**Kick-off memo: indoor trainer airplane for hire fleets**

A leisure firm hires out flying sets by the hour in sports halls. Its customers are mostly first-time pilots, and the airplanes it buys now are too fast and spend too long on the repair bench. It wants an ultralight indoor RC airplane with three channels, delivered ready to fly. We plan for 5,000 a year.

**Flying**
- Level flight at 4 m/s or less, and a full turn inside a bay 8 m wide.
- Take-off from a smooth hall floor within 5 m.
- Ten minutes of mixed flying on one charge.
- Controls from stop to stop in 0.3 s.

**Hire use**
- It lands at a sink rate of 0.5 m/s all day.
- It flies nose first into a wall at 4 m/s. The worst result we accept is a propeller to put back.
- Counter staff refit the propeller and change the cell without tools.
- People get hit, so flying mass stays at or below 23 g.
- Halls run from 10 to 30 °C, dry in winter and damp in summer.

**What it must fit**
- The firm's carrying cases, with a floor of 370 x 370 mm inside. The airplane stands in them assembled.
- The firm's cells: one lithium polymer cell of 3.7 V and 150 mAh, 3.7 g, 37 mm long over its socket, 12 mm wide and 7 mm thick, with a two-pin socket of 1.25 mm pitch.
- The firm's 2.4 GHz handsets.

**Money**
The firm will pay 60 euros for each airplane, without cell or handset. That leaves us about 25 euros for parts and assembly. Spend it where it keeps airplanes flying.

Processes and suppliers are open. Please come back with a layout, the load cases behind it and a plain list of what still has to be tested.

**Design reasoning**

## What 4 m/s and a wall ask for

I design for 20 g, which is 0.196 N.

- **Lift.** Air at 4 m/s gives 9.6 Pa. A wing of 0.036 m² then needs a lift coefficient of 0.196 / (9.6 x 0.036) = 0.57.
- **Turn.** At 30 degrees of bank the radius is 16 / (9.81 x 0.577) = 2.8 m, and the coefficient rises to 0.65.
- **Wall.** Stopping from 4 m/s in 20 mm is 400 m/s², or 8 N on the whole airplane.
- **Charge.** 150 mAh over ten minutes allows 0.9 A on average.

## A wing that fills the case and weighs 2 g

| Choice | Taken | Rejected, and why |
|---|---|---|
| Wing | One wing, film on sprung carbon hoops, about 2.3 g | 3 mm foam at 35 kg/m³: 3.8 g for the same area |
| Number of wings | One, 330 mm span, 121 mm chord | Two: over 2 g more with struts, which uses up most of the 3 g in hand |
| Steering | Rudder with 11.5 degrees of dihedral a side | Ailerons: hinges and linkages in a film wing |
| Drive | Geared 119 mm propeller | Direct 45 mm propeller: (45/119)^(2/3) = 0.52 of the thrust for the same power |
| Actuators | Screw servos on the receiver board | Magnet coils: they need current to hold a surface |

A 1.5 mm square carbon stick carries everything. Two pylons hold the wing root 42 mm above it in front and 35.5 mm at the rear, which sets 3 degrees of incidence.

The hoops are straight rod, sprung into sockets. The rudder's tightest arc has a radius of 29.2 mm, so its 0.5 mm rod sees 130,000 x 0.25 / 29.2 = 1,110 MPa against 2,000 MPa. The wing's hoops are 0.8 mm rod. Polyester film of 0.025 mm weighs 1.3 g on the wing. Film of 0.010 mm would save 0.8 g but carry 40% of the tension, and hirers' fingers decide that.

## Turning a 7 mm motor into slow thrust

The motor gives 0.62 mN m/A, and the circuit has 1.93 ohm.

- **Full throttle**, 1.1 A: 0.68 mN m, times 42/9 is 3.2 mN m, or about 2.8 after losses. Speed is about 5,400 rpm. I estimate 0.25 N of thrust.
- **Cruise:** an estimated 1.3 mN m, which takes about 0.5 A.
- **Stall:** 3.7 / 1.93 = 1.9 A and about 5 mN m at the propeller. The 1.4 mm shaft end sees 9 MPa.

The shaft runs in a plain brass bush. Its surface moves at only 0.4 m/s, so ball bearings would spend money for little gain.

The motor makes 1.1² x 1.48 = 1.8 W of heat, so its mount is nylon and not ABS. Nylon swells in damp air. Four ribs on 6.8 mm therefore grip the 7 mm can, inside a ring of 7.1 mm that springs between them.

The propeller sits on a spigot only 1.2 mm long, held by a stretched rubber ring over two pegs. A knock tips it off, and fingers put it back.

## Moving the tail with 0.3 N

Elevator and rudder each turn as one surface on a 1 mm steel pin. A travel of 9 mm on a 12.6 mm horn gives asin(4.5/12.6) = 20.9 degrees each way.

| Axis | Needs (estimate) | Servo gives |
|---|---|---|
| Elevator | 0.2 N at 5 m/s, 0.35 N in the slipstream | 0.3 N rated, 0.55 N peak, about 0.9 N at stall when greased |
| Rudder | About half, for half the area | The same |

A 4 mm motor drives an M1 x 0.25 screw through 9:34. At stall, 0.12 x 34/9 = 0.45 N mm before gear losses, and the greased screw takes an estimated 0.46 N mm a newton. At 50 mm/s full travel takes 0.18 s. The thread's lead angle is about 5.4 degrees: without friction a newton would take only 0.25 / (2π) = 0.04 N mm, under a tenth of the 0.46, so it holds without current. An end play of 0.2 mm leaves the nylon frame room to swell.

The pushrods are 0.8 mm carbon with spring-wire ends. A loop in each rear wire trims the surface.

## Legs between the propeller and the floor

One spring wire of 0.6 mm forms both legs. It is shut in between the front pylon and a gable on the cell tray, with notches 5 mm below its apex so that it can't fold.

At 0.5 m/s the wheels take about 0.5 N each and rise 8 mm. At the notch the wire sees 0.5 x 35 / 0.0212 = 825 MPa. A landing on one wheel asks more, and all day means fatigue: both have to be worked out for this wire before release. With the tail down the propeller stands 18 mm off the floor. The level landing sets the length of the legs: with the axles 41.8 mm below the stick's middle, an upright blade would have only 3 mm and strike. They therefore sit 49.8 mm below it, which leaves 3 + 8 = 11 mm: 8 mm for the bend, up to 1 mm more as the longer legs splay, and 2 mm to spare. The added length is all in the steep lower legs, so the arm of 35 mm and the stress stay the same, and the wire gains only 0.03 g. Level drops must show that the blades stay clear.

## Pieces at 5,000 a year

| Pieces | Material | Process, and what it asks |
|---|---|---|
| Pylons, tray, saddle, skid, tail block, elevator fittings, spine clip, rib ends, hubs | ABS | Moulded; walls that fill, holes for the stick cored |
| Motor mount, rudder carrier, propeller, pinions, servo frames and sliders | PA6 | Moulded; bearings drilled, pinions reamed |
| Large gears, prop saver, screw bushes | Acetal | Moulded |
| Shaft, rudder pin, lead screws | Stainless 304 | Cold headed, knurls and threads rolled, the screws' journals ground |
| Shaft bush | Brass C360 | Turned |
| Undercarriage, links | Spring steel | Bent |
| Wipers | Phosphor bronze | Stamped |
| Films | PET | Laser cut with margins, which wrap the rod |
| Tyres | Foam | Die cut |
| Receiver board | FR4 | Etched in four layers, parts soldered on |
| Stick, hoops, ribs, pushrods | Carbon | Bought stock, cut |

Motors, position tracks, plugs, screws, the elevator's dowel, the ring, tapes and shrink tube are bought.

## Wires stop at the board

The 23 x 30 mm board carries radio, controller and both servos, so nothing electric reaches the tail. All three motors stalled draw 2.3 A at 3.7 V, through plugs good for 2.5 A. A full cell of 4.2 V gives about 2.6 A, which is too much for them. That stays open until the controller has a program that cuts the blocked propeller's motor. Tape round the stick takes the leads' pull. A plastic saddle keeps the board off the conductive carbon. The cell's plug is the only switch.

## Building it, and opening it again

1. Build the servos and screw them to the board; build the drive and the tail.
2. Slide rear pylon, saddle and tray onto the stick, hang the legs over it and close them in with the front pylon.
3. Add skid, tail, receiver, pushrods, drive and wheels.
4. Add the centre rib, spring in the hoops and cover the wing.
5. Hook on the propeller, fit the cell and check the balance, which I expect 41 mm behind the leading edge. Moving the cell 5 mm shifts it 0.9 mm.

A servo comes off with four screws from below and two soldered leads, and is then turned off its pushrod. The fittings are glued, so a broken stick means a rebuild.

## Against the memo

| Target | Verdict |
|---|---|
| Case floor 370 x 370 mm | Met: about 327 x 330 mm |
| 23 g | Met: 20 g |
| 4 m/s, 8 m bay | To be tested; the turn needs about 6 m |
| Take-off in 5 m | To be tested; about 1.1 m at a mean thrust of 0.15 N |
| Ten minutes | To be tested; cruise takes about 0.5 A of the 0.9 A allowed |
| Controls in 0.3 s | To be tested; 0.18 s expected |
| Landing at 0.5 m/s | To be tested, at 825 MPa in the legs, once fatigue and a landing on one wheel are worked out; in a level landing the propeller should clear the floor by 2 mm |
| Wall at 4 m/s | To be tested, once the bush's hold is worked out; the 20 mm to stop in is assumed |
| Propeller and cell without tools | Met: rubber ring, hook-and-loop tape and a plug pulled by hand |
| 10 to 30 °C, dry to damp | To be tested, above all the nylon fits |
| The firm's cell | Size met: drawn 36.9 x 11.8 x 6.6 mm, under an open tray. Open: the firm must say if loop tape may go on its cells, and give the socket's make and polarity and the cell's rated current |
| The firm's handset | To be tested, once the firm has named its radio protocol |
| 25 euros | Not costed; parts, tooling and assembly have to be priced before release. The plain bush, glued joints, stock rod and servos built on the board serve it |

Weak spots I accept, all but the nose, the hot motor and the missing program:
- A square hit on the nose pushes the bush aft against its press fit alone. The fit's hold in damp nylon must be worked out against the wall's 8 N; if it falls short, the mount needs a stop behind the bush.
- The slipstream can ask the elevator servo for more than its rated 0.3 N. Its 0.35 N is below the peak of 0.55 N, and loads the motor only while the surface moves.
- On the floor the tailplane has room for only 3 degrees down. Without the legs' last 8 mm, 212 mm ahead of the skid, it would be 5.
- The motor's can would come near 90 °C in long full-throttle runs, and staff put the propeller back right beside it. The controller therefore has to limit the motor's mean heat over 40 s to 0.6 W, a third of what full throttle makes. That allows a third of the 60 K rise, so about 50 °C in a hall of 30 °C. Cruise makes 0.5² x 1.48 = 0.37 W and passes. Out of cruise, full throttle lasts (0.6 - 0.37) x 40 / (1.8 - 0.37) = 6 s, or 4 s on a full cell at 1.3 A, so long climbs will suffer. A test must show that the can stays safe to touch.
- Only a rule places tray and saddle along the stick.
- The controller's program is still to be written. It has to stop all motors when the signal is lost, and the propeller's when it is blocked or the cell falls to 3 V. It also has to keep the limit on the motor's heat.

design.py (build123d, millimetres) builds the pieces and their assembly, and ends with product, the parts list, where each made piece names the folder of its shop programs. Its other words: bodies: what moves as one, the first standing still; joins: how the copies of a body hold; joints: a tree, each at 0 in the pose drawn; flexible: thin and springy; stops: copies that meet at the end of a range; loops: pins that close a linkage; couples: gears, screws, belts and cables; rolls: how it runs on the floor; cables: drawn only; order: each copy with the way it comes from, and how far; show: about six seconds of the product at work; along: threaded on before the wire is fixed; yearly: how many are made in a year; spec: the ratings, loads, sizes and flows of such a product; drives: what moves each axis; balances: it walks, flies, swims or balances. Part 1 of 2:

FILE: design.py
"""Black Flyer V1.1, a three-channel indoor slow flyer of carbon rod, film and moulded fittings."""

from math import acos, asin, atan2, cos, degrees, hypot, pi, radians, sin, sqrt, tan

from build123d import *

# Airframe sizes run from the front pylon's foot on the stick: x aft, y to the right wing, z up.

GLUE = 0.1  # play of a rod in its glued socket
RUN = 0.2  # play of a pin in a moulded bearing
CLOSE = 0.05  # play of a shaft, hinge pin or link in its drilled hole
TIGHT = 0.05  # interference of a plastic hub or seat on a knurl, servo motor or plug
REAMED = 0.02  # interference of a reamed plastic bore on a ground shaft
MOUTH = 0.3  # chamfer at the mouth of a bore, socket or seat
LEAD_IN = 0.2  # chamfer or step at an outer edge
DRAFT = 1

# Stick
STICK, STICK_NOSE, STICK_TAIL = 1.5, -27, 199
GLUE_WAY = 1.7  # a fitting's hole is the stick's own square, and this round across its flats takes the glue
COLLAR, COLLAR_R, COLLAR_L = 3.5, 0.9, 2.4  # walls thick enough to fill

# Wing and pylons
CHORD, FRONT_HEIGHT, REAR_HEIGHT, DIHEDRAL = 121, 42, 35.5, 11.5
WING_ROD, WING_STRAIGHT, WING_ARCS = 0.8, 74, [(280, 5), (110, 17), (66, 29)]  # arcs are (radius, degrees); one more closes the tip
RIB_ROD, RIB_AT = 1.0, 71.5
RIB_END_W, RIB_END_H, RIB_END_OUT, RIB_END_IN, RIB_SEAT = 2.2, 2.4, 1.3, 2.6, 1.0
POST_D, HEAD_T, HEAD_TOP, HEAD_DEPTH, HEAD_ARM = 2.1, 1.8, 0.3, 1.5, 9.5
SOCKET_D, SOCKET_FROM, SOCKET_TO, SOCKET_DEPTH = 2.0, 5.3, 13, 5
BRACE_W, BRACE_T, BRACE_DROP, BRACE_AT = 0.9, 1.2, 6.6, 9
TROUGH_L, TROUGH_W = 3, 2.2  # seat of the centre rib
FILM = 0.025
FILM_GAP, FILM_WRAP, FILM_CREASE = 0.4, 270, 0.5  # a margin of the film is wrapped so many degrees round its hoop

# Cell tray, cell and undercarriage
TRAY_FROM, TRAY_TO, TRAY_W, TRAY_T, TRAY_Z, TRAY_RAIL = -6, 26.5, 10.4, 1.1, -3.6, 1.5
TRAY_RUNG, TRAY_WINDOW, TRAY_WINDOWS, FRONT_WINDOW = 1.5, 4, 4, 2.4
GABLE_T, GABLE_W, GABLE_FOOT, GABLE_TOP, HANGER_T = 1.2, 12.4, TRAY_Z + TRAY_T, 2.8, 1.8
KNOB_D, KNOB_L, KNOB_Y = 2.2, 2.4, 7.5
LEG_WIRE, LEG_BEND, LEG_ANGLE, KNEE_Y, FOOT_Y = 0.6, 1.2, 47, 35.2, 37.2
LEG_SLOT, LEG_NOTCH = LEG_WIRE + CLOSE, 3.8  # the wire straddles the stick, shut in between the front pylon and the tray's gable
LEG_X = (COLLAR_L - LEG_SLOT) / 2
AXLE_Z, AXLE_END, KNEE_DROP = -49.8, 46.8, 14.15  # low enough for a level landing; the steep lower legs lean away from the tyres
WHEEL_Y, WHEEL_D, WHEEL_W = 39.8, 16, 4
HUB_D, HUB_BOSS, HUB_RIM, HUB_DISH, HUB_L = 7, 2.6, 0.9, 0.9, 3.4
RETAINER_D = 1.2
PAD_X, PAD_L, PAD_W, HOOK_T, LOOP_T, LOOP_FOLD = -3, 21, 9, 0.6, 0.4, 2.5  # hook-and-loop tape between tray and cell
CELL_FROM, CELL_L, CELL_W, CELL_T, CAP_L, CAP_WALL = -8, 27, 11, 6, 7, 0.3
CELL_Z, CELL_R, CAP_END = TRAY_Z - HOOK_T - LOOP_T - CELL_T / 2, CELL_T / 4, CELL_FROM + CELL_L + CAP_L
SEAL_W, SEAL_T = 0.4, 0.5  # the pouch's folded seam
PLUG_L, PLUG_W, PLUG_T, PLUG_IN, NOSE_W, NOSE_T, PLUG_PITCH = 3.95, 4.25, 3.2, 2.9, 3.2, 2.3, 1.25  # Molex PicoBlade 51021-0200
JACK_L, JACK_H, JACK_PIN, JACK_PINS_AT, JACK_SUNK = 5.5, 3.5, 0.32, 4.45, 3  # its socket, Molex PicoBlade 53048-0210
JACK_MOUTH = CAP_END - JACK_SUNK + JACK_L

# Propeller drive
MODULE, PINION_TEETH, GEAR_TEETH, SHIFT, BACKLASH = 0.3, 9, 42, 0.35, 0.2  # the backlash, in modules, comes off the wheel
MOTOR_D, MOTOR_L, MOTOR_X, MOTOR_Z, MOTOR_SHAFT = 7, 16.5, -25, 5.4, 1.0
PROP_Z = MOTOR_Z + MODULE * (PINION_TEETH + GEAR_TEETH) / 2
PLATE_T, PLATE_GAP, MOUNT_WALL, WEB_T, FRONT_SEAT = 1.2, 4.6, 1.0, 1.0, 1.2
MOUNT_X = MOTOR_X - PLATE_T
MOTOR_BORE, MOTOR_GRIP, GRIP_W, GRIP_RIBS = 7.1, 6.8, 1.0, 4  # ribs grip the can, and the ring springs between them as the nylon swells and warms
SHAFT_D, SHAFT_HEAD, SHAFT_HEAD_T = 1.5, 2.4, 0.5
KNURL_D = 1.4  # the shaft is stepped down under its knurl, whose crests rise to 1.5 and pass the bush
BUSH_D, BUSH_BORE, BUSH_X, BUSH_L, BUSH_FLANGE, BUSH_FLANGE_L = 2.4, SHAFT_D + CLOSE, -27.5, 10.5, 3.2, 2.2
BUSH_SEAT, PINION_BORE = BUSH_D - 0.07, MOTOR_SHAFT - 0.03  # both still grip when the nylon is damp and warm
END_PLAY = 0.15
GEAR_X, GEAR_W, GEAR_HUB, GEAR_HOLE, GEAR_HOLES, GEAR_HOLE_R = -31.2, 1.3, 3.4, 1.8, 6, 3.6
PINION_X, PINION_W = -31.6, 3
SAVER_D, SAVER_T, PEG_D, PEG_REACH = 6, 3, 1.5, 6.6
SPIGOT_D, SPIGOT_LAND, SPIGOT_L, SPIGOT_TIP = 3.5, 0.4, 1.2, 2.6  # a snug land, then a cone off which the propeller tips
SAVER_X = GEAR_X - SAVER_T
PROP_HUB_D, PROP_HUB_L, PROP_NOSE_D, PROP_NOSE_L, PROP_BORE, PROP_ANGLE = 8.6, 8, 6.4, 1.8, SPIGOT_D + CLOSE, 11
BLADE_AT, BLADE_EDGE = 4.2, 0.7
# radius, leading edge, trailing edge, depth along the shaft, thickness
BLADE = [(3.5, 2.2, -2.2, 2.4, 1.4), (5.5, 4.4, -4.2, 4.2, 1.2), (8, 6.2, -5.4, 5.6, 1.1), (13, 6.8, -5.5, 6.2, 1.0), (22, 7.2, -5.0, 5.8, 0.9),
         (31, 7.5, -4.6, 4.7, 0.9), (40, 7.1, -4.2, 3.4, 0.8), (48, 6.2, -3.7, 2.5, 0.8), (54, 4.7, -3.4, 1.8, 0.8), (58, 3.4, -3.0, 1.3, 0.8), (59.5, 1.9, -1.9, 0.8, 0.8)]
BLADE_CAMBER = 0.04
RING_CORD, RING_R, RING_HOOK = 0.8, 4.9, 15  # a cord of 1, as stretched
RING_RUN = [(38, 3.8), (76, 5.1), (112, 6.5), (148, 6.9)]  # degrees on from a peg, and height along the hub

# Receiver
SADDLE_FROM, SADDLE_TO, SADDLE_LUG, SADDLE_UNDER = 60, 87, 2, 1.2  # keeps the board off the carbon
BOARD_X, BOARD_Z, BOARD_L, BOARD_W, BOARD_T, BOARD_R = 77, 2.4, 23, 30, 0.8, 1
BOARD_HOLE, LEAD_HOLE = 1.2, 0.7
BOARD_PEG, BOARD_PEGS = 1.0, [(-10, 0), (-0.5, 0)]  # the saddle's pegs in the board
CELL_PADS, AERIAL_PAD, SERVO_PADS = [(-10, -8.4), (-10, -10.6)], (10.1, 9.6), [(-5.6, 3.4), (-5.6, 5)]
SERVO_X, SERVO_Y = 1, 10.5
JACK_Y, JACK_HOLE = -4.2, 0.5
JACK_PADS = [(JACK_PINS_AT - BOARD_L / 2, JACK_Y + side * PLUG_PITCH / 2) for side in (1, -1)]
TAPE_X, TAPE_L, TAPE_T, TAPE_ROOM = 53, 4, 0.1, 0.9
POWER_WIRE, SERVO_WIRE = 0.7, 0.3  # thin-walled AWG 26 and AWG 36
CELL_LOOP = [(33, 0, -8.2), (39, -1.5, -11), (45, -3, -11.5), (47.5, -2.5, -7.5), (48, -1, -3.6), (51, 0, -1.5)]

# Linear servo, from the board's top under the middle of its screw: x toward the gears, y toward the motor
SERVO_MODULE, SERVO_PINION_TEETH, SERVO_GEAR_TEETH = 0.2, 9, 34
SERVO_DRAFT = 0.6
SERVO_CENTRES = SERVO_MODULE * (SERVO_PINION_TEETH + SERVO_GEAR_TEETH) / 2
SCREW_D, SCREW_PITCH, SCREW_Z = 1.0, 0.25, 3.8
JOURNAL_D, PILOT_D, GEAR_SEAT_D, SCREW_HEAD, SCREW_HEAD_T = 1.1, 0.7, 1.2, 1.8, 0.4  # the thread passes the journal's bearing, the pilot passes the nut
STROKE, SLIDER_L, SLIDER_W, SLIDER_FROM, SLIDER_TO = 9, 5, 2.6, 1.2, 5.1
TAB_T, TAB_TOP, TAB_HOLE_Z, TAB_HOLE_PITCH, SPARE_HOLE = 1.0, 8.7, 7.6, 1.4, 0.6
SERVO_WALL, TUNNEL_END, TUNNEL_W, TUNNEL_H = 0.7, 1.3, 4.2, 5.9
SLIDER_WAY, WIPER_WAY = 2.9, 2.75  # the slider runs free although the pressed motor bends the wall in
TUNNEL_L = STROKE + SLIDER_L + 2 * TUNNEL_END
SERVO_MOTOR_D, SERVO_MOTOR_L, SERVO_MOTOR_X, SERVO_MOTOR_Z, SERVO_SHAFT = 4, 11, 7.2, 2.9, 0.6
SERVO_MOTOR_Y = sqrt(SERVO_CENTRES**2 - (SCREW_Z - SERVO_MOTOR_Z) ** 2)
CLIP_W, CLIPS_AT, CLIP_RIDGE, CLIP_RELIEF, MOTOR_LIP = 1.5, (-0.6, 5.2), 2.0, 0.8, 1.6
JAW_Z, JAW_RAMP = 1.8, 0.4  # two jaws under the front clip's ridge keep their grip on the motor as the nylon swells
LUG_D, LUG_H, LUG_PILOT = 2.2, 2.8, 0.8
LUGS = [(-6.4, -2.9), (6.4, -2.9), (0.2, 7.4), (6.4, 7.4)]
SERVO_GEAR_W, SERVO_HUB_D, SERVO_HUB_L, SERVO_PINION_W, STOP_D, STOP_L = 0.9, 2.8, 0.8, 1.6, 2.4, 1.8
THRUST_RING, THRUST_L, SCREW_PLAY = 0.35, 0.3, 0.2  # gear and bush bear on the frame by narrow rings; the end play leaves the nylon room to swell
SERVO_GEAR_X = TUNNEL_L / 2 - SCREW_Z * tan(radians(SERVO_DRAFT)) + SCREW_PLAY / 2  # the bush is pressed home against a shim
TRACK_L, TRACK_W, TRACK_T = 11.6, 2.4, 0.2
WIPER_T, WIPER_W, WIPER_BASE, WIPER_SLOT, WIPER_BEND, WIPER_ANGLE, WIPER_TIP, WIPER_HOLE = 0.06, 2.2, 1.6, 0.6, 0.3, 13, 0.4, 0.8
WIPER_FREE = 5.5  # degrees that its arm is bent further than it sits: 0.4 at the tips, 0.03 N on each
STUD_D, STUD_HEAD, STUD_HEAD_T, HEEL_L, HEEL_H = 0.7, 1.4, 0.35, 0.5, 0.2

# Tail
TAIL_ROD, PIN_D, PIN_HEAD, PIN_HEAD_T, PIN_TIP, DOWEL_L = 0.5, 1.0, 2.2, 0.4, 0.8, 16
BLOCK_FROM, RUDDER_X, ELEVATOR_X, TAILPLANE_X = 193.5, 201.5, 205.5, 208.7
BEARING_D, BEARING_W, RUDDER_POST_D, RUDDER_POST_H, GUSSET_T = 3.1, 8.6, 3.2, 7.9, 1.2
TAIL_CHORD, TAIL_STRAIGHT, TAIL_ARCS = 72.5, 22, [(90, 8), (60, 14), (40, 28)]
TAIL_SOCKET, FORK_T, FORK_EYE, SPINE_SOCKET_L, CLIP_EYE_L, SPINE_FROM = 2.6, 1.6, 3.0, 5.5, 3.6, 1.4  # walls thick enough to fill
FORK_W = BEARING_W + 2 * END_PLAY + 2 * FORK_T
HORN_Y, HORN_T, HORN_W, HORN_TIP, RUDDER_HORN = -10.5, 1.1, 1.7, 2.6, 14.6
LINK_ARM = 12.6  # from hinge to link on both horns: 20 degrees each way are left under load
THROW = degrees(asin(STROKE / 2 / LINK_ARM))
RUDDER_Z, RUDDER_STRAIGHT, RUDDER_ARCS = 11.2, 8, [(120, 11), (62, 26), (39, 40)]  # clears the tailplane by 1.4 at full up elevator
RUDDER_ANGLE = 2
CARRIER_D, CARRIER_H, CARRIER_L, CARRIER_WEB, CARRIER_HORN_Z = 3.0, 4.4, 7.2, 1.0, 2.6
CARRIER_UNDER, CARRIER_PIN_TO, CARRIER_ROD_FROM = RUDDER_Z - RUDDER_POST_H - CLOSE, 0, 1
CARRIER_AFT_FROM = 2.6
SKID_L, SKID_X, SKID_Z, SKID_W, SKID_T, SKID_ROOT, SHOE_R, SHOE_W = 2.2, 212.5, -17, 1.5, 1.6, 0.8, 1.4, 2.2  # stouter at its root, for a landing

# Pushrods
PUSHROD, LINK_WIRE, LINK_BEND, LINK_STEP, LINK_TAIL = 0.8, 0.4, 0.8, 2.4, 1.8
LINK_HOLE, LINK_LAND = LINK_WIRE + CLOSE, 0.5  # countersunk from both sides, so that the bends pass the land
LOOP_AT, LOOP_W, LOOP_H, SLEEVE_L, SLEEVE_WALL, REAR_SLEEVE = 3.8, 2.6, 3.2, 10, 0.15, 8
ELEVATOR_SLEEVE, RUDDER_SLEEVE = 15.5, 3

ON_BASE = (Align.CENTER, Align.CENTER, Align.MIN)


def rod(d, start, end, mode=Mode.ADD, d_end=None):
    """A round bar or bore between two points, in the part being built."""
    run = Vector(end) - Vector(start)
    with Locations(Plane(start, z_dir=run)):
        if d_end:
            Cone(d / 2, d_end / 2, run.length, align=ON_BASE, mode=mode)
        else:
            Cylinder(d / 2, run.length, align=ON_BASE, mode=mode)


def slab(x, y, z, mode=Mode.ADD):
    """A box between two values on each axis, in the part being built."""
    with Locations((sum(x) / 2, sum(y) / 2, sum(z) / 2)):
        Box(abs(x[1] - x[0]), abs(y[1] - y[0]), abs(z[1] - z[0]), mode=mode)


def both(width):
    return -width / 2, width / 2


def polar(r, angle):
    return r * cos(radians(angle)), r * sin(radians(angle))


def funnel(d, at, inward, depth=MOUTH):
    """The chamfer at the mouth of a bore."""
    rod(d + 2 * depth, at, Vector(at) + Vector(inward).normalized() * depth, Mode.SUBTRACT, d)


def bore(d, mouth, end):
    rod(d, mouth, end, Mode.SUBTRACT)
    funnel(d, mouth, Vector(end) - Vector(mouth))


def link_hole(at, along, thickness):
    for side in (1, -1):
        face = Vector(at) + Vector(along) * side * thickness / 2
        rod(LINK_HOLE, face, at, Mode.SUBTRACT)
        funnel(LINK_HOLE, face, Vector(along) * -side, (thickness - LINK_LAND) / 2)


def stick_hole(mouth, end):
    """Its corners are a push fit, which squares the fitting on the stick; glue wicks in along its flats."""
    inward = Vector(end - mouth, 0, 0).normalized()
    slab((mouth, end), both(STICK), both(STICK), Mode.SUBTRACT)
    rod(GLUE_WAY, (mouth, 0, 0), (end, 0, 0), Mode.SUBTRACT)
    extrude(Plane((mouth, 0, 0), x_dir=(0, 1, 0), z_dir=inward) * Face(Wire.make_rect(STICK + 2 * MOUTH, STICK + 2 * MOUTH)), amount=MOUTH, taper=45, mode=Mode.SUBTRACT)


def hoop_groove(x, d, reach):
    """Open upward across a boss of this diameter: the tailplane's rod drops into it."""
    half = (TAIL_ROD + GLUE) / 2
    rod(2 * half, (x, -reach, 0), (x, reach, 0), Mode.SUBTRACT)
    corners = [(x - half, -reach, 0), (x + half, -reach, 0), (x + half + MOUTH, -reach, d / 2), (x - half - MOUTH, -reach, d / 2)]
    extrude(Face(Wire.make_polygon(corners)), amount=2 * reach, dir=(0, 1, 0), mode=Mode.SUBTRACT)


def rounded_path(corners, radius):
    """The centre line of a bent wire."""
    with BuildLine() as path:
        FilletPolyline(*corners, radius=radius)
    return path.wire()


def wire_along(path, d):
    with BuildPart() as wire:
        with BuildSketch(Plane(path @ 0, z_dir=path % 0)):
            Circle(d / 2)
        sweep(path=path)
    return wire.part


def advance(arcs):
    """How far a run of right-hand arcs that starts along +y gets across and along, and its heading."""
    across = along = turned = 0
    for r, angle in arcs:
        across += r * (cos(radians(turned)) - cos(radians(turned + angle)))
        along += r * (sin(radians(turned + angle)) - sin(radians(turned)))
        turned += angle
    return across, along, turned


def bow(arcs, width):
    """The arcs of a sprung rod that turns back on itself over this width."""
    across, _, turned = advance(arcs)
    return [*arcs, ((width / 2 - across) / cos(radians(turned)), 180 - 2 * turned), *arcs[::-1]]


def hoop_line(start, runs):
    """A hoop's centre line from start along +y; a run is a length or a right-hand (radius, degrees)."""
    at, heading = Vector(start), Vector(0, 1)
    with BuildLine() as line:
        for run in runs:
            edge = JernArc(at, heading, run[0], -run[1]) if isinstance(run, tuple) else Line(at, at + heading * run)
            at, heading = edge @ 1, edge % 1
    return line.wire()


def stretch(line, start, end):
    """What lies between two lengths along a line; a negative one counts back from its end."""
    return line.trim(start / line.length % 1, end / line.length % 1)


def covering(outline, hems, d):
    """Film over a hoop of this rod that lies in z = 0, with the margins that are wrapped round it."""
    with BuildPart() as film:
        extrude(outline.moved(Pos(0, 0, d / 2)), amount=FILM, dir=(0, 0, 1))
        for hem in hems:
            with BuildSketch(Plane(hem @ 0, x_dir=(0, 0, 1), z_dir=hem % 0)):
                with BuildLine():
                    outer, inner = (CenterArc((0, 0), r, 0, -FILM_WRAP) for r in (d / 2 + FILM, d / 2))
                    for end in (0, 1):
                        Line(outer @ end, inner @ end)
                make_face()
            sweep(path=hem)
    return film.part


def teeth(module, count, shift, backlash=0.0):
    """Outline of an involute spur gear of 20 degrees, with a tooth on +x."""
    pressure = radians(20)
    pitch = module * count / 2
    base, tip, root = pitch * cos(pressure), pitch + module * (1 + shift), pitch - module * (1.25 - shift)
    involute = lambda a: tan(a) - a
    half = lambda r: degrees((pi / 2 + 2 * shift * tan(pressure) - backlash) / count + involute(pressure) - involute(acos(min(base / r, 1))))
    heel = root + module / 4  # the gap between two teeth ends in one arc
    foot = max(base, heel)
    radii = [foot + (tip - foot) * k / 3 for k in range(4)]
    with BuildLine() as tooth:
        for side in (-1, 1):
            Spline([polar(r, side * half(r)) for r in radii])
            if foot > heel:
                Line(polar(heel, side * half(foot)), polar(foot, side * half(foot)))
        Line(polar(tip, -half(tip)), polar(tip, half(tip)))
        ThreePointArc(polar(heel, half(foot)), polar(root, 180 / count), polar(heel, 360 / count - half(foot)))
    return Face(Wire([edge.rotate(Axis.Z, 360 * n / count) for n in range(count) for edge in tooth.edges()]))


# ---------------------------------------------------------------- wing

def wing_plane(side):
    """The plane of one half wing: x along the chord, y out along the rods."""
    span = Vector(0, side * cos(radians(DIHEDRAL)), sin(radians(DIHEDRAL)))
    normal = ROOT_LINE.cross(span)
    return Plane((0, 0, FRONT_HEIGHT), x_dir=span.cross(normal), z_dir=normal)


ROOT_LINE = Vector(CHORD, 0, REAR_HEIGHT - FRONT_HEIGHT)
WING_W, WING_SKEW, _ = wing_plane(1).to_local_coords(Vector(CHORD, 0, REAR_HEIGHT))
WING_BOW = bow(WING_ARCS, WING_W)
WING_ROD_FROM = SOCKET_TO - SOCKET_DEPTH
ROOT = Plane((0, 0, FRONT_HEIGHT), x_dir=ROOT_LINE, z_dir=ROOT_LINE.cross(Vector(0, 1, 0))).location
ROOT_FOLD = wing_plane(1).z_dir.get_angle(ROOT_LINE.cross(Vector(0, 1, 0)))  # the dihedral, square to the root
CREASE_R = WING_ROD / 2 + FILM + FILM_CREASE
CREASE_FROM = CREASE_R * tan(radians(ROOT_FOLD))
LEG_APEX = AXLE_Z + KNEE_DROP + KNEE_Y * tan(radians(LEG_ANGLE))


def make_stick():
    with BuildPart() as stick:
        slab((STICK_NOSE, STICK_TAIL), both(STICK), both(STICK))
        chamfer(stick.edges().filter_by(Axis.X, reverse=True), LEAD_IN)
    return stick.part


def make_straight_rod(d, length):
    with BuildPart() as piece:
        rod(d, (0, 0, 0), (length, 0, 0))
    return piece.part


def on_arm(side, along, up=0):
    """A place (y, z) on a pylon's arm, from the point where the wing rods would meet."""
    (c, s) = polar(1, DIHEDRAL)
    return side * (along * c - up * s), along * s + up * c


def gable_corners():
    half = [(GABLE_W / 2, GABLE_FOOT), (GABLE_W / 2, GABLE_FOOT + 2 * LEAD_IN), (POST_D / 2 + LEAD_IN, GABLE_TOP)]
    return half + [(-y, z) for y, z in half[::-1]]


def make_pylon(height, front):
    with BuildPart() as pylon:
        with BuildSketch(Plane.YZ):
            if front:
                Polygon(*gable_corners(), align=None)
            else:
                RectangleRounded(COLLAR, COLLAR, COLLAR_R)
        extrude(amount=COLLAR_L / 2, both=True)
        rod(POST_D, (0, 0, 0), (0, 0, height - HEAD_DEPTH / 2))
        head = Plane.YZ.shift_origin((0, 0, height))
        with BuildSketch(head):
            Polygon((0, -HEAD_DEPTH), on_arm(1, HEAD_ARM, -SOCKET_D / 3), on_arm(1, HEAD_ARM, HEAD_TOP), (0, HEAD_TOP),
                    on_arm(-1, HEAD_ARM, HEAD_TOP), on_arm(-1, HEAD_ARM, -SOCKET_D / 3), align=None)
        extrude(amount=HEAD_T / 2, both=True)
        with BuildSketch(head):
            for side in (1, -1):
                SlotArc(Edge.make_line((0, -BRACE_DROP), on_arm(side, BRACE_AT, -SOCKET_D / 3)), BRACE_W)
        extrude(amount=BRACE_T / 2, both=True)
        for side in (1, -1):
            arm = lambda along: head.from_local_coords(on_arm(side, along))
            rod(SOCKET_D, arm(SOCKET_FROM), arm(SOCKET_TO))
            bore(WING_ROD + GLUE, arm(SOCKET_TO), arm(WING_ROD_FROM))
            rod(WING_ROD + GLUE, arm(WING_ROD_FROM), arm(WING_ROD_FROM - 0.3 * (WING_ROD + GLUE)), Mode.SUBTRACT, GLUE / 5)  # drill point
        with BuildSketch(head):  # blind trough for the centre rib, whose length sets the chord
            with Locations((0, (HEAD_TOP - GLUE - HEAD_DEPTH) / 2)):
                RectangleRounded(TROUGH_W, HEAD_TOP - GLUE + HEAD_DEPTH, HEAD_DEPTH / 3)
        extrude(amount=TROUGH_L if front else -TROUGH_L)
        with BuildSketch(head):
            with Locations((0, WING_ROD / 2 - GLUE * front)):
                SlotCenterToCenter(WING_ROD, WING_ROD + GLUE, rotation=90)
        extrude(amount=TROUGH_L if front else -TROUGH_L, mode=Mode.SUBTRACT)
        if front:
            roof = LEG_APEX + LEG_WIRE / 2 / cos(radians(LEG_ANGLE))
            spread = (roof - TRAY_Z) / tan(radians(LEG_ANGLE))
            with BuildSketch(Plane.YZ.offset(COLLAR_L / 2)):  # pocket for the undercarriage, whose roof takes the landing
                Polygon((-spread, TRAY_Z), (spread, TRAY_Z), (0, roof), align=None)
                fillet(vertices().sort_by(Axis.Y)[-1], LEG_BEND + LEG_WIRE / 2)
            extrude(amount=-LEG_SLOT, mode=Mode.SUBTRACT)
            stick_hole(COLLAR_L / 2 - LEG_SLOT, -COLLAR_L / 2)
        else:
            stick_hole(*both(COLLAR_L))
    return pylon.part


def make_front_pylon():
    return make_pylon(FRONT_HEIGHT, front=True)


def make_rear_pylon():
    return make_pylon(REAR_HEIGHT, front=False)


def wing_line():
    straight = WING_STRAIGHT - WING_ROD_FROM
    return hoop_line((0, WING_ROD_FROM), [straight, *WING_BOW, straight - WING_SKEW])


def make_wing_hoop():
    return wire_along(wing_line(), WING_ROD)


def make_rib_end():
    """Lies under the film: one groove takes the hoop, the other the rib."""
    top = WING_ROD / 2
    with BuildPart() as end:
        with BuildSketch(Plane.XZ):
            Polygon((-RIB_END_OUT, top), (-RIB_END_OUT, top - RIB_END_H), (RIB_END_OUT / 2, top - RIB_END_H),
                    (RIB_END_IN, top - RIB_END_H + RIB_ROD / 2), (RIB_END_IN, top), align=None)
            fillet(vertices().sort_by(Axis.Y)[:2], RIB_END_OUT / 2)
        extrude(amount=RIB_END_W / 2, both=True)
        with BuildSketch(Plane.XZ):
            with Locations((0, top)):
                SlotCenterToCenter(WING_ROD, WING_ROD + GLUE, rotation=90)
        extrude(amount=RIB_END_W, both=True, mode=Mode.SUBTRACT)
        with BuildSketch(Plane.YZ):
            with Locations((0, top)):
                SlotCenterToCenter(RIB_ROD, RIB_ROD + GLUE, rotation=90)
        extrude(amount=RIB_END_IN, mode=Mode.SUBTRACT)
    return end.part


FILM_NOTCH = COLLAR_L / 2 + FILM_GAP


def wing_panel():
    """The right half of the film from its crease outward, with x along the root, and its hems, which leave out the sockets and rib ends."""
    line = Rot(0, 0, -degrees(atan2(WING_SKEW, WING_W))) * wing_line()
    socket, rib, gap = SOCKET_DEPTH + FILM_GAP, RIB_AT - WING_ROD_FROM, RIB_END_W / 2 + FILM_GAP
    rim, rear_rib, rear_notch = stretch(line, socket, -socket), WING_SKEW - rib, ROOT_LINE.length - FILM_NOTCH
    with BuildSketch() as outline:
        with BuildLine():
            add(rim)
            Polyline(rim @ 1, (rear_notch, (rim @ 1).Y), (rear_notch, CREASE_FROM), (FILM_NOTCH, CREASE_FROM), (FILM_NOTCH, (rim @ 0).Y), rim @ 0)
        make_face()
    return outline.sketch, [stretch(line, *ends) for ends in ((socket, rib - gap), (rib + gap, rear_rib - gap), (rear_rib + gap, -socket))]


def creased(half):
    """Both halves as one sheet, which lies in the dihedral's valley on the centre rib."""
    with BuildPart() as film:
        with BuildSketch(Plane.YZ.offset(FILM_NOTCH)):
            with BuildLine():
                under, over = (CenterArc((0, CREASE_R / cos(radians(ROOT_FOLD))), r, -90 - ROOT_FOLD, 2 * ROOT_FOLD) for r in (FILM_CREASE + FILM, FILM_CREASE))
                for end in (0, 1):
                    Line(under @ end, over @ end)
            make_face()
        extrude(amount=ROOT_LINE.length - 2 * FILM_NOTCH, dir=(1, 0, 0))
        right = half.rotate(Axis.X, ROOT_FOLD)
        add([right, right.mirror(Plane.XZ)])
    return film.part


def make_wing_film():
    return creased(covering(*wing_panel(), WING_ROD))


# ---------------------------------------------------------------- tray and undercarriage

LEG_CORNERS = [(KNEE_Y, AXLE_Z + KNEE_DROP), (FOOT_Y, AXLE_Z), (AXLE_END, AXLE_Z)]


def make_cell_tray():
    top = TRAY_Z + TRAY_T
    pitch = TRAY_WINDOW + TRAY_RUNG
    with BuildPart() as tray:
        with BuildSketch(Plane.XY.offset(TRAY_Z)):
            with Locations(((TRAY_FROM + TRAY_TO) / 2, 0)):
                RectangleRounded(TRAY_TO - TRAY_FROM, TRAY_W, TRAY_T / 2)
            with Locations([(TRAY_TO - HANGER_T - TRAY_WINDOW / 2 - k * pitch, 0) for k in range(TRAY_WINDOWS)]):
                Rectangle(TRAY_WINDOW, TRAY_W - 2 * TRAY_RAIL, mode=Mode.SUBTRACT)
            with Locations((TRAY_FROM + TRAY_RUNG + FRONT_WINDOW / 2, 0)):
                Rectangle(FRONT_WINDOW, TRAY_W - 2 * TRAY_RAIL, mode=Mode.SUBTRACT)
        extrude(amount=TRAY_T)
        with BuildSketch(Plane.YZ.offset(LEG_X - LEG_SLOT / 2)):  # cross beam under the pylon, with a knob at each end
            Polygon((-KNOB_Y, TRAY_Z), (KNOB_Y, TRAY_Z), (KNOB_Y, top), (-KNOB_Y, top), align=None)
            with Locations((KNOB_Y, TRAY_Z + TRAY_T / 4), (-KNOB_Y, TRAY_Z + TRAY_T / 4)):
                Circle(KNOB_D / 2)
        extrude(amount=-KNOB_L)
        with BuildSketch(Plane.YZ.offset(COLLAR_L / 2)):  # gable, on which the pylon stops
            Polygon((-GABLE_W / 2, TRAY_Z), (GABLE_W / 2, TRAY_Z), *gable_corners()[1:-1], align=None)
        extrude(amount=GABLE_T)
        with BuildSketch(Plane.YZ.offset(TRAY_TO - HANGER_T)):  # rear hanger
            Polygon((TRAY_RAIL - TRAY_W / 2, top), (TRAY_W / 2 - TRAY_RAIL, top), (COLLAR / 2 - TRAY_T / 4, COLLAR / 2), (TRAY_T / 4 - COLLAR / 2, COLLAR / 2), align=None)
        extrude(amount=HANGER_T)
        with BuildSketch(Plane.XZ):  # draft, on all but the face that the pylon stops on
            lean = (GABLE_TOP - top) * tan(radians(DRAFT))
            for x, inward in ((COLLAR_L / 2 + GABLE_T, -1), (TRAY_TO - HANGER_T, 1), (TRAY_TO, -1)):
                Polygon(*[(x, top), (x + inward * lean, GABLE_TOP), (x, GABLE_TOP)][::inward], align=None)
        extrude(amount=GABLE_W, both=True, mode=Mode.SUBTRACT)
        for side in (1, -1):  # notches for the legs: 5 below the wire's apex, they keep it from folding
            slab((COLLAR_L / 2 - LEG_SLOT, COLLAR_L / 2), (side * LEG_NOTCH, side * KNOB_Y), (TRAY_Z, top), Mode.SUBTRACT)
        stick_hole(TRAY_TO, TRAY_FROM)
    return tray.part


def undercarriage_corners():
    return [*[(0, -y, z) for y, z in LEG_CORNERS[::-1]], (0, 0, LEG_APEX), *[(0, y, z) for y, z in LEG_CORNERS]]


def make_undercarriage():
    return wire_along(rounded_path(undercarriage_corners(), LEG_BEND), LEG_WIRE)


def make_wheel_hub():
    hole, rim, web = (LEG_WIRE + RUN) / 2, HUB_D / 2 - HUB_RIM, HUB_L / 2 - HUB_DISH
    with BuildPart() as hub:
        with BuildSketch(Plane.XZ):
            Polygon((hole, 0), (HUB_D / 2, 0), (HUB_D / 2, HUB_L / 2), (rim, HUB_L / 2), (rim - HUB_DISH / 3, web), (HUB_BOSS / 2 + HUB_DISH / 3, web),
                    (HUB_BOSS / 2, HUB_L / 2), (hole + LEAD_IN / 2, HUB_L / 2), (hole, HUB_L / 2 - MOUTH), align=None)
            fillet([corner for corner in vertices() if abs(corner.Y - web) < GLUE], LEAD_IN * 2)
            mirror(about=Plane.XZ)
        revolve(axis=Axis.Z)
    return hub.part


def make_tyre():
    with BuildPart() as tyre:
        Cylinder(WHEEL_D / 2, WHEEL_W)
        Cylinder(HUB_D / 2 - GLUE, WHEEL_W, mode=Mode.SUBTRACT)
    return tyre.part


RETAINER_FROM = WHEEL_Y + HUB_L / 2 + END_PLAY


def make_wheel_retainer():
    with BuildPart() as sleeve:
        Cylinder(RETAINER_D / 2, AXLE_END - RETAINER_FROM, align=ON_BASE)
        Cylinder(LEG_WIRE / 2 + GLUE / 4, AXLE_END - RETAINER_FROM, align=ON_BASE, mode=Mode.SUBTRACT)
    return sleeve.part


def make_hook_tape():
    with BuildPart() as tape:
        slab((0, PAD_L), both(PAD_W), (-HOOK_T, 0))
    return tape.part


def make_loop_tape():
    """Folded over the cell's upper edges, where it keeps the undercarriage wire off the pouch."""
    with BuildPart() as tape:
        with BuildSketch(Plane.YZ):
            RectangleRounded(CELL_W + 2 * LOOP_T, CELL_T + 2 * LOOP_T, CELL_R + LOOP_T)
            RectangleRounded(CELL_W, CELL_T, CELL_R, mode=Mode.SUBTRACT)
            with Locations((0, -LOOP_FOLD - CELL_T / 2)):
                Rectangle(2 * CELL_W, 2 * CELL_T, mode=Mode.SUBTRACT)
        extrude(amount=PAD_L)
    return tape.part


def make_cell():
    with BuildPart() as cell:
        slab((0, CELL_L), both(CELL_W), both(CELL_T))
        fillet(cell.edges().filter_by(Axis.X) + cell.edges().group_by(Axis.X)[0], CELL_R)
        with BuildSketch(Plane.XY.offset(-SEAL_T)):
            with Locations((-SEAL_W, 0)):
                Rectangle(CELL_L + SEAL_W, CELL_W + 2 * SEAL_W, align=(Align.MIN, Align.CENTER))
            fillet(vertices().group_by(Axis.X)[0], CELL_R)
        extrude(amount=-SEAL_T)
    return cell.part


def make_cell_cap():
    with BuildPart() as cap:
        with BuildSketch(Plane.YZ):
            RectangleRounded(CELL_W + 2 * CAP_WALL, CELL_T + 2 * CAP_WALL, CELL_T / 6)
        extrude(amount=CAP_L)
        slab((0, CAP_L - JACK_SUNK), both(CELL_W - 2 * CAP_WALL), both(CELL_T - 2 * CAP_WALL), Mode.SUBTRACT)  # room for the tabs and the protection
        slab((0, CAP_L), both(PLUG_W), both(JACK_H), Mode.SUBTRACT)
    return cap.part


def make_socket(legs):
    """Its mouth is at x = 0; on a board it stands on two legs."""
    with BuildPart() as socket:
        slab((0, JACK_L), both(PLUG_W), both(JACK_H))
        slab((0, PLUG_IN), both(NOSE_W - TIGHT), both(NOSE_T), Mode.SUBTRACT)
        for y in both(PLUG_PITCH) if legs else ():
            rod(JACK_PIN, (JACK_PINS_AT, y, -JACK_H / 2), (JACK_PINS_AT, y, -JACK_H / 2 - 2 * BOARD_T))
    return socket.part


def make_plug():
    with BuildPart() as plug:
        slab((0, PLUG_IN), both(NOSE_W), both(NOSE_T))
        chamfer(plug.edges().group_by(Axis.X)[-1], LEAD_IN)
        slab((PLUG_IN - PLUG_L, 0), both(PLUG_W), both(PLUG_T))
    return plug.part


# ---------------------------------------------------------------- propeller drive

MOUNT_L, NOSE_AT = 2 * PLATE_T + PLATE_GAP, STICK_NOSE - MOUNT_X


def motor_seat(end):
    """The room for a 7 mm coreless motor between the mount's ribs, from the front plate aft."""
    with BuildPart() as seat:
        with BuildSketch(Plane.YZ.shift_origin((0, 0, MOTOR_Z)).offset(PLATE_T)):
            Circle(MOTOR_BORE / 2)
            with PolarLocations(MOTOR_GRIP / 2, GRIP_RIBS, start_angle=180 / GRIP_RIBS):
                Rectangle(GRIP_W, GRIP_W, mode=Mode.SUBTRACT)
            Circle(MOTOR_GRIP / 2)
        extrude(amount=end - PLATE_T)
    return seat.part


def make_motor_mount():
    """Two plates joined by a web on the right. Motor and bush are pressed into both from behind, which fixes the mesh; a cap in front stops on the stick's nose."""
    eye, ring = BUSH_D / 2 + MOUNT_WALL, MOTOR_D / 2 + MOUNT_WALL
    with BuildPart() as mount:
        with BuildSketch(Plane.YZ, Plane.YZ.offset(MOUNT_L - PLATE_T)):
            RectangleRounded(COLLAR, COLLAR, COLLAR_R)
            with Locations((0, MOTOR_Z)):
                Circle(ring)
            with Locations((0, (MOTOR_Z + PROP_Z) / 2)):
                SlotCenterToCenter(PROP_Z - MOTOR_Z, 2 * eye, rotation=90)
        extrude(amount=PLATE_T)
        with BuildSketch(Plane.YZ.offset(PLATE_T)):  # the front seat
            with Locations((0, MOTOR_Z)):
                Circle(ring)
                Rectangle(2 * eye, ring + LEAD_IN, align=(Align.CENTER, Align.MIN))
        extrude(amount=FRONT_SEAT)
        with BuildSketch(Plane.YZ):
            RectangleRounded(COLLAR, COLLAR, COLLAR_R)
        extrude(amount=NOSE_AT - MOUNT_WALL)
        slab((0, MOUNT_L), (eye - WEB_T, eye), (MOTOR_Z + MOTOR_D / 2 + LEAD_IN, PROP_Z - BUSH_D / 4))
        fillet([edge for edge in mount.edges().filter_by(Axis.Z) if abs(edge.center().Y - eye + WEB_T) < CLOSE], MOUTH)
        add(motor_seat(MOUNT_L), mode=Mode.SUBTRACT)
        funnel(MOTOR_GRIP, (MOUNT_L, 0, MOTOR_Z), (-1, 0, 0))
        rod(MOTOR_D - PLATE_T, (0, 0, MOTOR_Z), (PLATE_T, 0, MOTOR_Z), Mode.SUBTRACT)
        bore(BUSH_SEAT, (MOUNT_L, 0, PROP_Z), (0, 0, PROP_Z))
        stick_hole(MOUNT_L, NOSE_AT)
    return mount.part


def make_can(d, length, shaft):
    """A coreless motor's can, with its front face on z = 0, a boss round the shaft and an end cap behind."""
    cap = d / 7
    with BuildPart() as can:
        Cylinder(d / 2, length - cap, align=(Align.CENTER, Align.CENTER, Align.MAX))
        fillet(can.edges().sort_by(Axis.Z)[-1], d / 20)
        rod(d - 2 * LEAD_IN, (0, 0, cap - length), (0, 0, -length))
        rod(shaft + d / 4, (0, 0, 0), (0, 0, MOUTH))
        rod(shaft + GLUE / 2, (0, 0, MOUTH), (0, 0, -0.8 * length), Mode.SUBTRACT)
    return can.part


def make_rotor(length, shaft, out):
    with BuildPart() as rotor:
        rod(shaft, (0, 0, -0.8 * length + END_PLAY / 3), (0, 0, out))
        chamfer(rotor.edges().sort_by(Axis.Z)[-1], shaft / 10)
    return rotor.part


def make_spur(module, count, shift, width, hole):
    with BuildPart() as gear:
        extrude(teeth(module, count, shift), amount=width, dir=(0, 0, 1))
        rod(hole, (0, 0, 0), (0, 0, width), Mode.SUBTRACT)
    return gear.part


def make_pinion():
    return make_spur(MODULE, PINION_TEETH, SHIFT, PINION_W, PINION_BORE)


GEAR_L = BUSH_X - END_PLAY - GEAR_X


def make_spur_gear():
    with BuildPart() as gear:
        extrude(teeth(MODULE, GEAR_TEETH, -SHIFT, BACKLASH), amount=GEAR_W, dir=(0, 0, 1))
        rod(GEAR_HUB, (0, 0, 0), (0, 0, GEAR_L))
        fillet(gear.faces().filter_by(Axis.Z).sort_by(Axis.Z)[1].inner_wires().edges(), GEAR_W / 3)
        with PolarLocations(GEAR_HOLE_R, GEAR_HOLES):
            Hole(GEAR_HOLE / 2)
        bore(KNURL_D - TIGHT, (0, 0, GEAR_L), (0, 0, 0))
    return gear.part


def make_shaft_bush():
    with BuildPart() as bush:
        rod(BUSH_D, (0, 0, 0), (0, 0, BUSH_L))
        rod(BUSH_FLANGE, (0, 0, BUSH_L - BUSH_FLANGE_L), (0, 0, BUSH_L))
        chamfer(bush.edges().sort_by(Axis.Z)[0], LEAD_IN)
        Hole(BUSH_BORE / 2)
    return bush.part


def make_headed_pin(steps, head, head_t):
    """The shank runs from z = 0 up, in steps of (diameter, end); the head lies under it."""
    with BuildPart() as pin:
        start = 0
        for d, end in steps:
            rod(d, (0, 0, start), (0, 0, end))
            start = end
        chamfer(pin.edges().sort_by(Axis.Z)[-1], d / 6)
        rod(head, (0, 0, -head_t), (0, 0, 0))
    return pin.part


SHAFT_L = BUSH_X + BUSH_L - SAVER_X + SPIGOT_L  # flush with the spigot, so that the propeller can leave it
SHAFT_STEPS = [(SHAFT_D, BUSH_L + END_PLAY), (KNURL_D, SHAFT_L)]
KNURL_FROM, KNURL_TO = BUSH_L + 1, SHAFT_L - SPIGOT_LAND  # under gear and saver


def make_propeller_shaft():
    return make_headed_pin(SHAFT_STEPS, SHAFT_HEAD, SHAFT_HEAD_T)


PEG_Z = SAVER_T - PEG_D / 2 - 2 * LEAD_IN


def make_prop_saver():
    """From the gear's face forward: a drum with two pegs for the ring, and a short spigot that centres the propeller."""
    land = SAVER_T + SPIGOT_LAND
    with BuildPart() as saver:
        rod(SAVER_D, (0, 0, 0), (0, 0, SAVER_T))
        rod(SPIGOT_D, (0, 0, SAVER_T), (0, 0, land))
        rod(SPIGOT_D, (0, 0, land), (0, 0, SAVER_T + SPIGOT_L), d_end=SPIGOT_TIP)
        rod(PEG_D, (0, -PEG_REACH, PEG_Z), (0, PEG_REACH, PEG_Z))
        bore(KNURL_D - TIGHT, (0, 0, 0), (0, 0, SAVER_T + SPIGOT_L))
    return saver.part


def blade_sections():
    """The blade's table, faired: each corner between two rows is cut off by two sections."""
    between = [tuple(a + (b - a) * share for a, b in zip(inner, outer)) for inner, outer in zip(BLADE, BLADE[1:]) for share in (0.25, 0.75)]
    return [BLADE[0], *between[1:-1], BLADE[-1]]


def blade_line(row, lift, bulge=0.0):
    """Trailing edge, middle and leading edge of a blade's section, lifted along the shaft."""
    r, lead, trail, depth, _ = row
    camber = BLADE_CAMBER * (lead - trail)
    return [(r, trail, BLADE_AT - depth / 2 + lift), (r, (lead + trail) / 2, BLADE_AT + camber + lift + bulge), (r, lead, BLADE_AT + depth / 2 + lift)]


def make_propeller():
    """Blades along x, thrust toward +z; it turns clockwise as the pilot sees it."""
    with BuildPart() as blade:
        sections = []
        for row in blade_sections():
            back, face = (blade_line(row, k * BLADE_EDGE / 2, k * (row[4] - BLADE_EDGE) / 2) for k in (1, -1))
            sections.append(Face(Wire([Edge.make_three_point_arc(*back), Edge.make_line(back[2], face[2]), Edge.make_three_point_arc(*face[::-1]), Edge.make_line(face[0], back[0])])))
        loft(sections)
    lean = tan(radians(DRAFT))
    with BuildPart() as propeller:
        with BuildSketch(Plane.XZ):
            Polygon((0, 0), (PROP_HUB_D / 2 - BLADE_AT * lean, 0), (PROP_HUB_D / 2, BLADE_AT), (PROP_HUB_D / 2 - (PROP_HUB_L - BLADE_AT) * lean, PROP_HUB_L - LEAD_IN),
                    (PROP_NOSE_D / 2, PROP_HUB_L), (PROP_NOSE_D / 2 - LEAD_IN, PROP_HUB_L + PROP_NOSE_L), (0, PROP_HUB_L + PROP_NOSE_L), align=None)
        revolve(axis=Axis.Z)
        with PolarLocations(0, 2):
            add(blade.part)
        waist = PROP_BORE - 2 * (BLADE_AT - SPIGOT_L) * lean
        rod(PROP_BORE, (0, 0, 0), (0, 0, SPIGOT_L), Mode.SUBTRACT)  # the seat has no draft
        rod(PROP_BORE, (0, 0, SPIGOT_L), (0, 0, BLADE_AT), Mode.SUBTRACT, waist)
        rod(waist, (0, 0, BLADE_AT), (0, 0, PROP_HUB_L + PROP_NOSE_L), Mode.SUBTRACT, PROP_BORE)
    return propeller.part


def make_prop_ring():
    """An O-ring of 10 x 1, stretched by 58%: hooked behind both pegs and over the roots of both blades, it clamps the hub with about 5 N."""
    hook = PEG_Z - SAVER_T - (PEG_D + RING_CORD) / 2
    half = [(-RING_HOOK, hook), (RING_HOOK, hook), *RING_RUN]
    corners = [Vector(*polar(RING_R, 90 + turn + angle), z) for turn in (0, 180) for angle, z in half]
    start, end = (corners[-1] + (corners[0] - corners[-1]) * share for share in (0.6, 0.4))
    with BuildPart() as ring:
        add(wire_along(rounded_path([start, *corners, end], RING_CORD), RING_CORD))
        rod(RING_CORD, end, start)
    return ring.part


# ---------------------------------------------------------------- receiver and servos

SERVO_PLACES = [Location((SERVO_X, -SERVO_Y, BOARD_T)), Location((-SERVO_X, SERVO_Y, BOARD_T), (0, 0, 180))]  # elevator, rudder; on the board
BOARD_SCREWS = [(place * Pos(*lug)).position for place in SERVO_PLACES for lug in LUGS]


def make_receiver_saddle():
    length = SADDLE_TO - SADDLE_FROM
    with BuildPart() as saddle:
        slab((0, length), both(COLLAR), (SADDLE_UNDER, BOARD_Z))
        for start in (0, length - SADDLE_LUG):
            slab((start, start + SADDLE_LUG), both(COLLAR), (-COLLAR / 2, BOARD_Z))
        fillet(saddle.edges().filter_by(Axis.X).group_by(Axis.Z)[0], COLLAR_R)
        for x, y in BOARD_PEGS:
            rod(BOARD_PEG, (BOARD_X - SADDLE_FROM + x, y, BOARD_Z), (BOARD_X - SADDLE_FROM + x, y, BOARD_Z + BOARD_T))
        chamfer(saddle.edges().group_by(Axis.Z)[-1], MOUTH, LEAD_IN)
        stick_hole(length, 0)
    return saddle.part


def make_tape():
    """One turn round the stick, the motor's leads above it and the cell's below: it takes their pull off the board."""
    with BuildPart() as tape:
        with BuildSketch(Plane.YZ):
            RectangleRounded(STICK + 2 * TAPE_T, STICK + 2 * TAPE_ROOM + 2 * TAPE_T, TAPE_T)
            Rectangle(STICK, STICK + 2 * TAPE_ROOM, mode=Mode.SUBTRACT)
        extrude(amount=TAPE_L)
    return tape.part


def make_receiver_board():
    with BuildPart() as board:
        with BuildSketch():
            RectangleRounded(BOARD_L, BOARD_W, BOARD_R)
            with Locations([(p.X, p.Y) for p in BOARD_SCREWS]):
                Circle(BOARD_HOLE / 2, mode=Mode.SUBTRACT)
            with Locations(*CELL_PADS, AERIAL_PAD):
                Circle(LEAD_HOLE / 2, mode=Mode.SUBTRACT)
            with Locations(BOARD_PEGS):
                Circle((BOARD_PEG + CLOSE) / 2, mode=Mode.SUBTRACT)
            with Locations(JACK_PADS):
                Circle(JACK_HOLE / 2, mode=Mode.SUBTRACT)
        extrude(amount=BOARD_T)
    return board.part


SERVO_SEAT, CLIP_R = SERVO_MOTOR_D - TIGHT, SERVO_MOTOR_D / 2 + SERVO_WALL

def make_servo_frame(drilled=True):
    """A tunnel that guides the slider, with a bearing in each end, and two clips that spring round the motor; it is pushed in under two jaws, up to a lip."""
    inner = STROKE + SLIDER_L
    on_motor = lambda x: (x, SERVO_MOTOR_Y, SERVO_MOTOR_Z)
    with BuildPart() as frame:
        with BuildSketch(*[Plane.YZ.offset(x) for x in CLIPS_AT]):
            with Locations((SERVO_MOTOR_Y, SERVO_MOTOR_Z)):
                Circle(CLIP_R)
                Rectangle(2 * CLIP_R, SERVO_MOTOR_Z, align=(Align.CENTER, Align.MAX))
                Rectangle(CLIP_RIDGE, CLIP_R + SERVO_WALL / 2, align=(Align.CENTER, Align.MIN))
                Rectangle(CLIP_RELIEF, CLIP_R - SERVO_WALL / 2, align=(Align.CENTER, Align.MIN), mode=Mode.SUBTRACT)
        extrude(amount=CLIP_W / 2, both=True)
        funnel(SERVO_SEAT, on_motor(CLIPS_AT[0] - CLIP_W / 2), (1, 0, 0))
        with BuildSketch():
            RectangleRounded(TUNNEL_L, TUNNEL_W, SERVO_WALL)
        extrude(amount=TUNNEL_H, taper=SERVO_DRAFT)
        fillet(frame.edges().group_by(Axis.Z)[-1], SERVO_WALL / 2)
        with BuildSketch():
            with Locations(LUGS):
                Circle(LUG_D / 2)
            with Locations(((LUGS[2][0] + LUGS[3][0]) / 2, SERVO_MOTOR_Y + CLIP_R)):
                Rectangle(LUGS[3][0] - LUGS[2][0], SERVO_WALL)
        extrude(amount=LUG_H)
        slab((SERVO_MOTOR_X, SERVO_MOTOR_X + SERVO_WALL), (TUNNEL_W / 2 - SERVO_WALL / 2, LUGS[3][1]), (0, MOTOR_LIP))
        with BuildSketch():
            Rectangle(inner + GLUE, SLIDER_WAY)
        extrude(amount=TUNNEL_H - SERVO_WALL, taper=SERVO_DRAFT, mode=Mode.SUBTRACT)
        fillet(frame.edges(Select.LAST).filter_by_position(Axis.Z, GLUE, TUNNEL_H), LEAD_IN)
        slab(both(inner - GLUE / 2), both(TAB_T + RUN), (0, TUNNEL_H), Mode.SUBTRACT)
        slab((-TUNNEL_L, 0), both(WIPER_WAY), (0, SLIDER_FROM), Mode.SUBTRACT)  # the track and the wiper's tips pass under this end
        for d, side in ((JOURNAL_D, 1), (PILOT_D, -1)) if drilled else ():
            rod(d + CLOSE, (0, 0, SCREW_Z), (side * TUNNEL_L, 0, SCREW_Z), Mode.SUBTRACT)
        rod(SERVO_SEAT, on_motor(-TUNNEL_L), on_motor(SERVO_MOTOR_X), Mode.SUBTRACT)
        with BuildSketch(*[Plane.XZ.shift_origin((CLIPS_AT[1], 0, SERVO_MOTOR_Z)).offset(-SERVO_MOTOR_Y - y) for y in (CLIP_RIDGE / 2, -CLIP_RELIEF / 2)]):
            Polygon((JAW_RAMP - CLIP_W / 2, JAW_Z), (CLIP_W / 2, JAW_Z), (CLIP_W / 2, SERVO_MOTOR_D / 2), (-CLIP_W / 2, SERVO_MOTOR_D / 2), align=None)
        extrude(amount=(CLIP_RIDGE - CLIP_RELIEF) / 2)
        with Locations(LUGS):
            Cylinder(LUG_PILOT / 2, LUG_H, align=ON_BASE, mode=Mode.SUBTRACT)
    return frame.part


WIPER_X = SLIDER_L / 2 - HEEL_L - GLUE / 2 - WIPER_BASE / 2


def make_servo_slider(staked=True):
    """A greased nut with a tab; under it a heel squares the wiper, and a stud is melted over it."""
    with BuildPart() as slider:
        slab(both(SLIDER_L), both(SLIDER_W), (SLIDER_FROM, SLIDER_TO))
        fillet(slider.edges().filter_by(Axis.X).group_by(Axis.Z)[-1], TAB_T / 3)
        with BuildSketch(Plane.XZ):
            with Locations((0, (SCREW_Z + TAB_TOP) / 2)):
                RectangleRounded(SLIDER_L - RUN, TAB_TOP - SCREW_Z, TAB_T * 0.8)
            with Locations((0, TAB_HOLE_Z)), GridLocations(2 * TAB_HOLE_PITCH, 0, 2, 1):
                Circle(SPARE_HOLE / 2, mode=Mode.SUBTRACT)
        extrude(amount=TAB_T / 2, both=True)
        link_hole((0, 0, TAB_HOLE_Z), (0, 1, 0), TAB_T)
        slab((SLIDER_L / 2 - HEEL_L, SLIDER_L / 2), both(SLIDER_W), (SLIDER_FROM - HEEL_H, SLIDER_FROM))
        under = SLIDER_FROM - WIPER_T
        d, length = (STUD_HEAD, STUD_HEAD_T) if staked else (STUD_D, STUD_HEAD_T * (STUD_HEAD / STUD_D) ** 2)
        rod(STUD_D, (WIPER_X, 0, SLIDER_FROM), (WIPER_X, 0, under))
        rod(d, (WIPER_X, 0, under), (WIPER_X, 0, under - length))
        rod(SCREW_D, (-SLIDER_L, 0, SCREW_Z), (SLIDER_L, 0, SCREW_Z), Mode.SUBTRACT)  # M1 thread
    return slider.part


SCREW_HEAD_X = SERVO_GEAR_X + SERVO_HUB_L + SERVO_GEAR_W
NUT_REACH = (STROKE + SLIDER_L) / 2
# From under the head: the gear's knurled seat, a ground journal, the M1 thread, and a ground pilot that runs in the frame and carries the bush
SCREW_STEPS = [(d, SCREW_HEAD_X - x) for d, x in ((GEAR_SEAT_D, SERVO_GEAR_X + THRUST_L), (JOURNAL_D, NUT_REACH + SCREW_PITCH + SCREW_PLAY / 2),
                                                  (SCREW_D, SCREW_PITCH - NUT_REACH), (PILOT_D, -SERVO_GEAR_X - STOP_L - LEAD_IN))]


def make_lead_screw():
    return make_headed_pin(SCREW_STEPS, SCREW_HEAD, SCREW_HEAD_T)


def make_servo_gear():
    with BuildPart() as gear:
        extrude(teeth(SERVO_MODULE, SERVO_GEAR_TEETH, -SHIFT, BACKLASH).moved(Pos(0, 0, SERVO_HUB_L)), amount=SERVO_GEAR_W, dir=(0, 0, 1))
        rod(SERVO_HUB_D, (0, 0, THRUST_L), (0, 0, SERVO_HUB_L))
        fillet(gear.faces().filter_by(Axis.Z).sort_by(Axis.Z)[1].inner_wires().edges(), SERVO_GEAR_W / 3)
        rod(JOURNAL_D + 2 * THRUST_RING, (0, 0, 0), (0, 0, THRUST_L), d_end=JOURNAL_D + 2 * THRUST_RING + 2 * THRUST_L)
        Hole((GEAR_SEAT_D - TIGHT) / 2)
    return gear.part


def make_servo_pinion():
    return make_spur(SERVO_MODULE, SERVO_PINION_TEETH, SHIFT, SERVO_PINION_W, SERVO_SHAFT - REAMED)


def make_screw_bush():
    with BuildPart() as bush:
        rod(STOP_D, (0, 0, THRUST_L), (0, 0, STOP_L))
        chamfer(bush.edges().sort_by(Axis.Z)[-1], LEAD_IN)
        rod(PILOT_D + 2 * THRUST_RING, (0, 0, 0), (0, 0, THRUST_L), d_end=STOP_D)
        Hole((PILOT_D - 2 * REAMED) / 2)
    return bush.part


WIPER_MID = WIPER_BEND + WIPER_T / 2
WIPER_ARM = (SLIDER_FROM - TRACK_T - WIPER_T - 2 * WIPER_MID * (1 - cos(radians(WIPER_ANGLE)))) / sin(radians(WIPER_ANGLE))
WIPER_TOUCH = WIPER_X - WIPER_BASE / 2 - 2 * WIPER_MID * sin(radians(WIPER_ANGLE)) - WIPER_ARM * cos(radians(WIPER_ANGLE))


def make_position_track():
    """A carbon track and a silver collector side by side on top; three lands underneath are soldered to the board."""
    with BuildPart() as track:
        slab(both(TRACK_L), both(TRACK_W), (0, TRACK_T))
    return track.part


def make_wiper():
    """A forked leaf under the slider: it bridges the carbon track and the collector beside it."""
    with BuildPart() as wiper:
        with BuildSketch(Plane.XZ):
            with BuildLine():
                base = Line((-WIPER_BASE / 2, WIPER_T / 2), (WIPER_BASE / 2, WIPER_T / 2))
                knee = JernArc(base @ 1, base % 1, WIPER_MID, -WIPER_ANGLE)
                arm = Line(knee @ 1, knee @ 1 + (knee % 1) * WIPER_ARM)
                heel = JernArc(arm @ 1, arm % 1, WIPER_MID, 2 * WIPER_ANGLE)
                Line(heel @ 1, heel @ 1 + (heel % 1) * WIPER_TIP)
            trace(line_width=WIPER_T)
        extrude(amount=WIPER_W / 2, both=True)
        slab((WIPER_BASE / 2 + WIPER_BEND, 2 * SLIDER_L), both(WIPER_SLOT), both(SLIDER_L), Mode.SUBTRACT)
        Hole(WIPER_HOLE / 2)
    return wiper.part


def make_servo_screw():
    """TAPPING 1x3"""
    with BuildPart() as screw:
        rod(1.9, (0, 0, 0), (0, 0, 0.8))
        fillet(screw.edges().sort_by(Axis.Z)[-1], 0.35)
        rod(1, (0, 0, 0), (0, 0, -2.2))
        rod(1, (0, 0, -2.2), (0, 0, -3), d_end=0.2)
        for size in ((1.1, 0.25), (0.25, 1.1)):
            slab(both(size[0]), both(size[1]), (0.4, 0.8), Mode.SUBTRACT)
    return screw.part


# ---------------------------------------------------------------- tail

TAIL_BOW = bow(TAIL_ARCS, TAIL_CHORD)
HINGE_TO_ROD = TAILPLANE_X - ELEVATOR_X
RUDDER_TURN = advance(RUDDER_ARCS)
RUDDER_BOW = [*RUDDER_ARCS, ((RUDDER_STRAIGHT + RUDDER_TURN[1] - RUDDER_TURN[0]) / sqrt(2) / cos(radians(RUDDER_TURN[2] - 45)), 270 - 2 * RUDDER_TURN[2]), *RUDDER_ARCS[::-1]]
RUDDER_PIN_L = COLLAR / 2 + END_PLAY + RUDDER_Z + CARRIER_PIN_TO  # its knurled tip is pressed to the bottom of its hole, which sets the end play
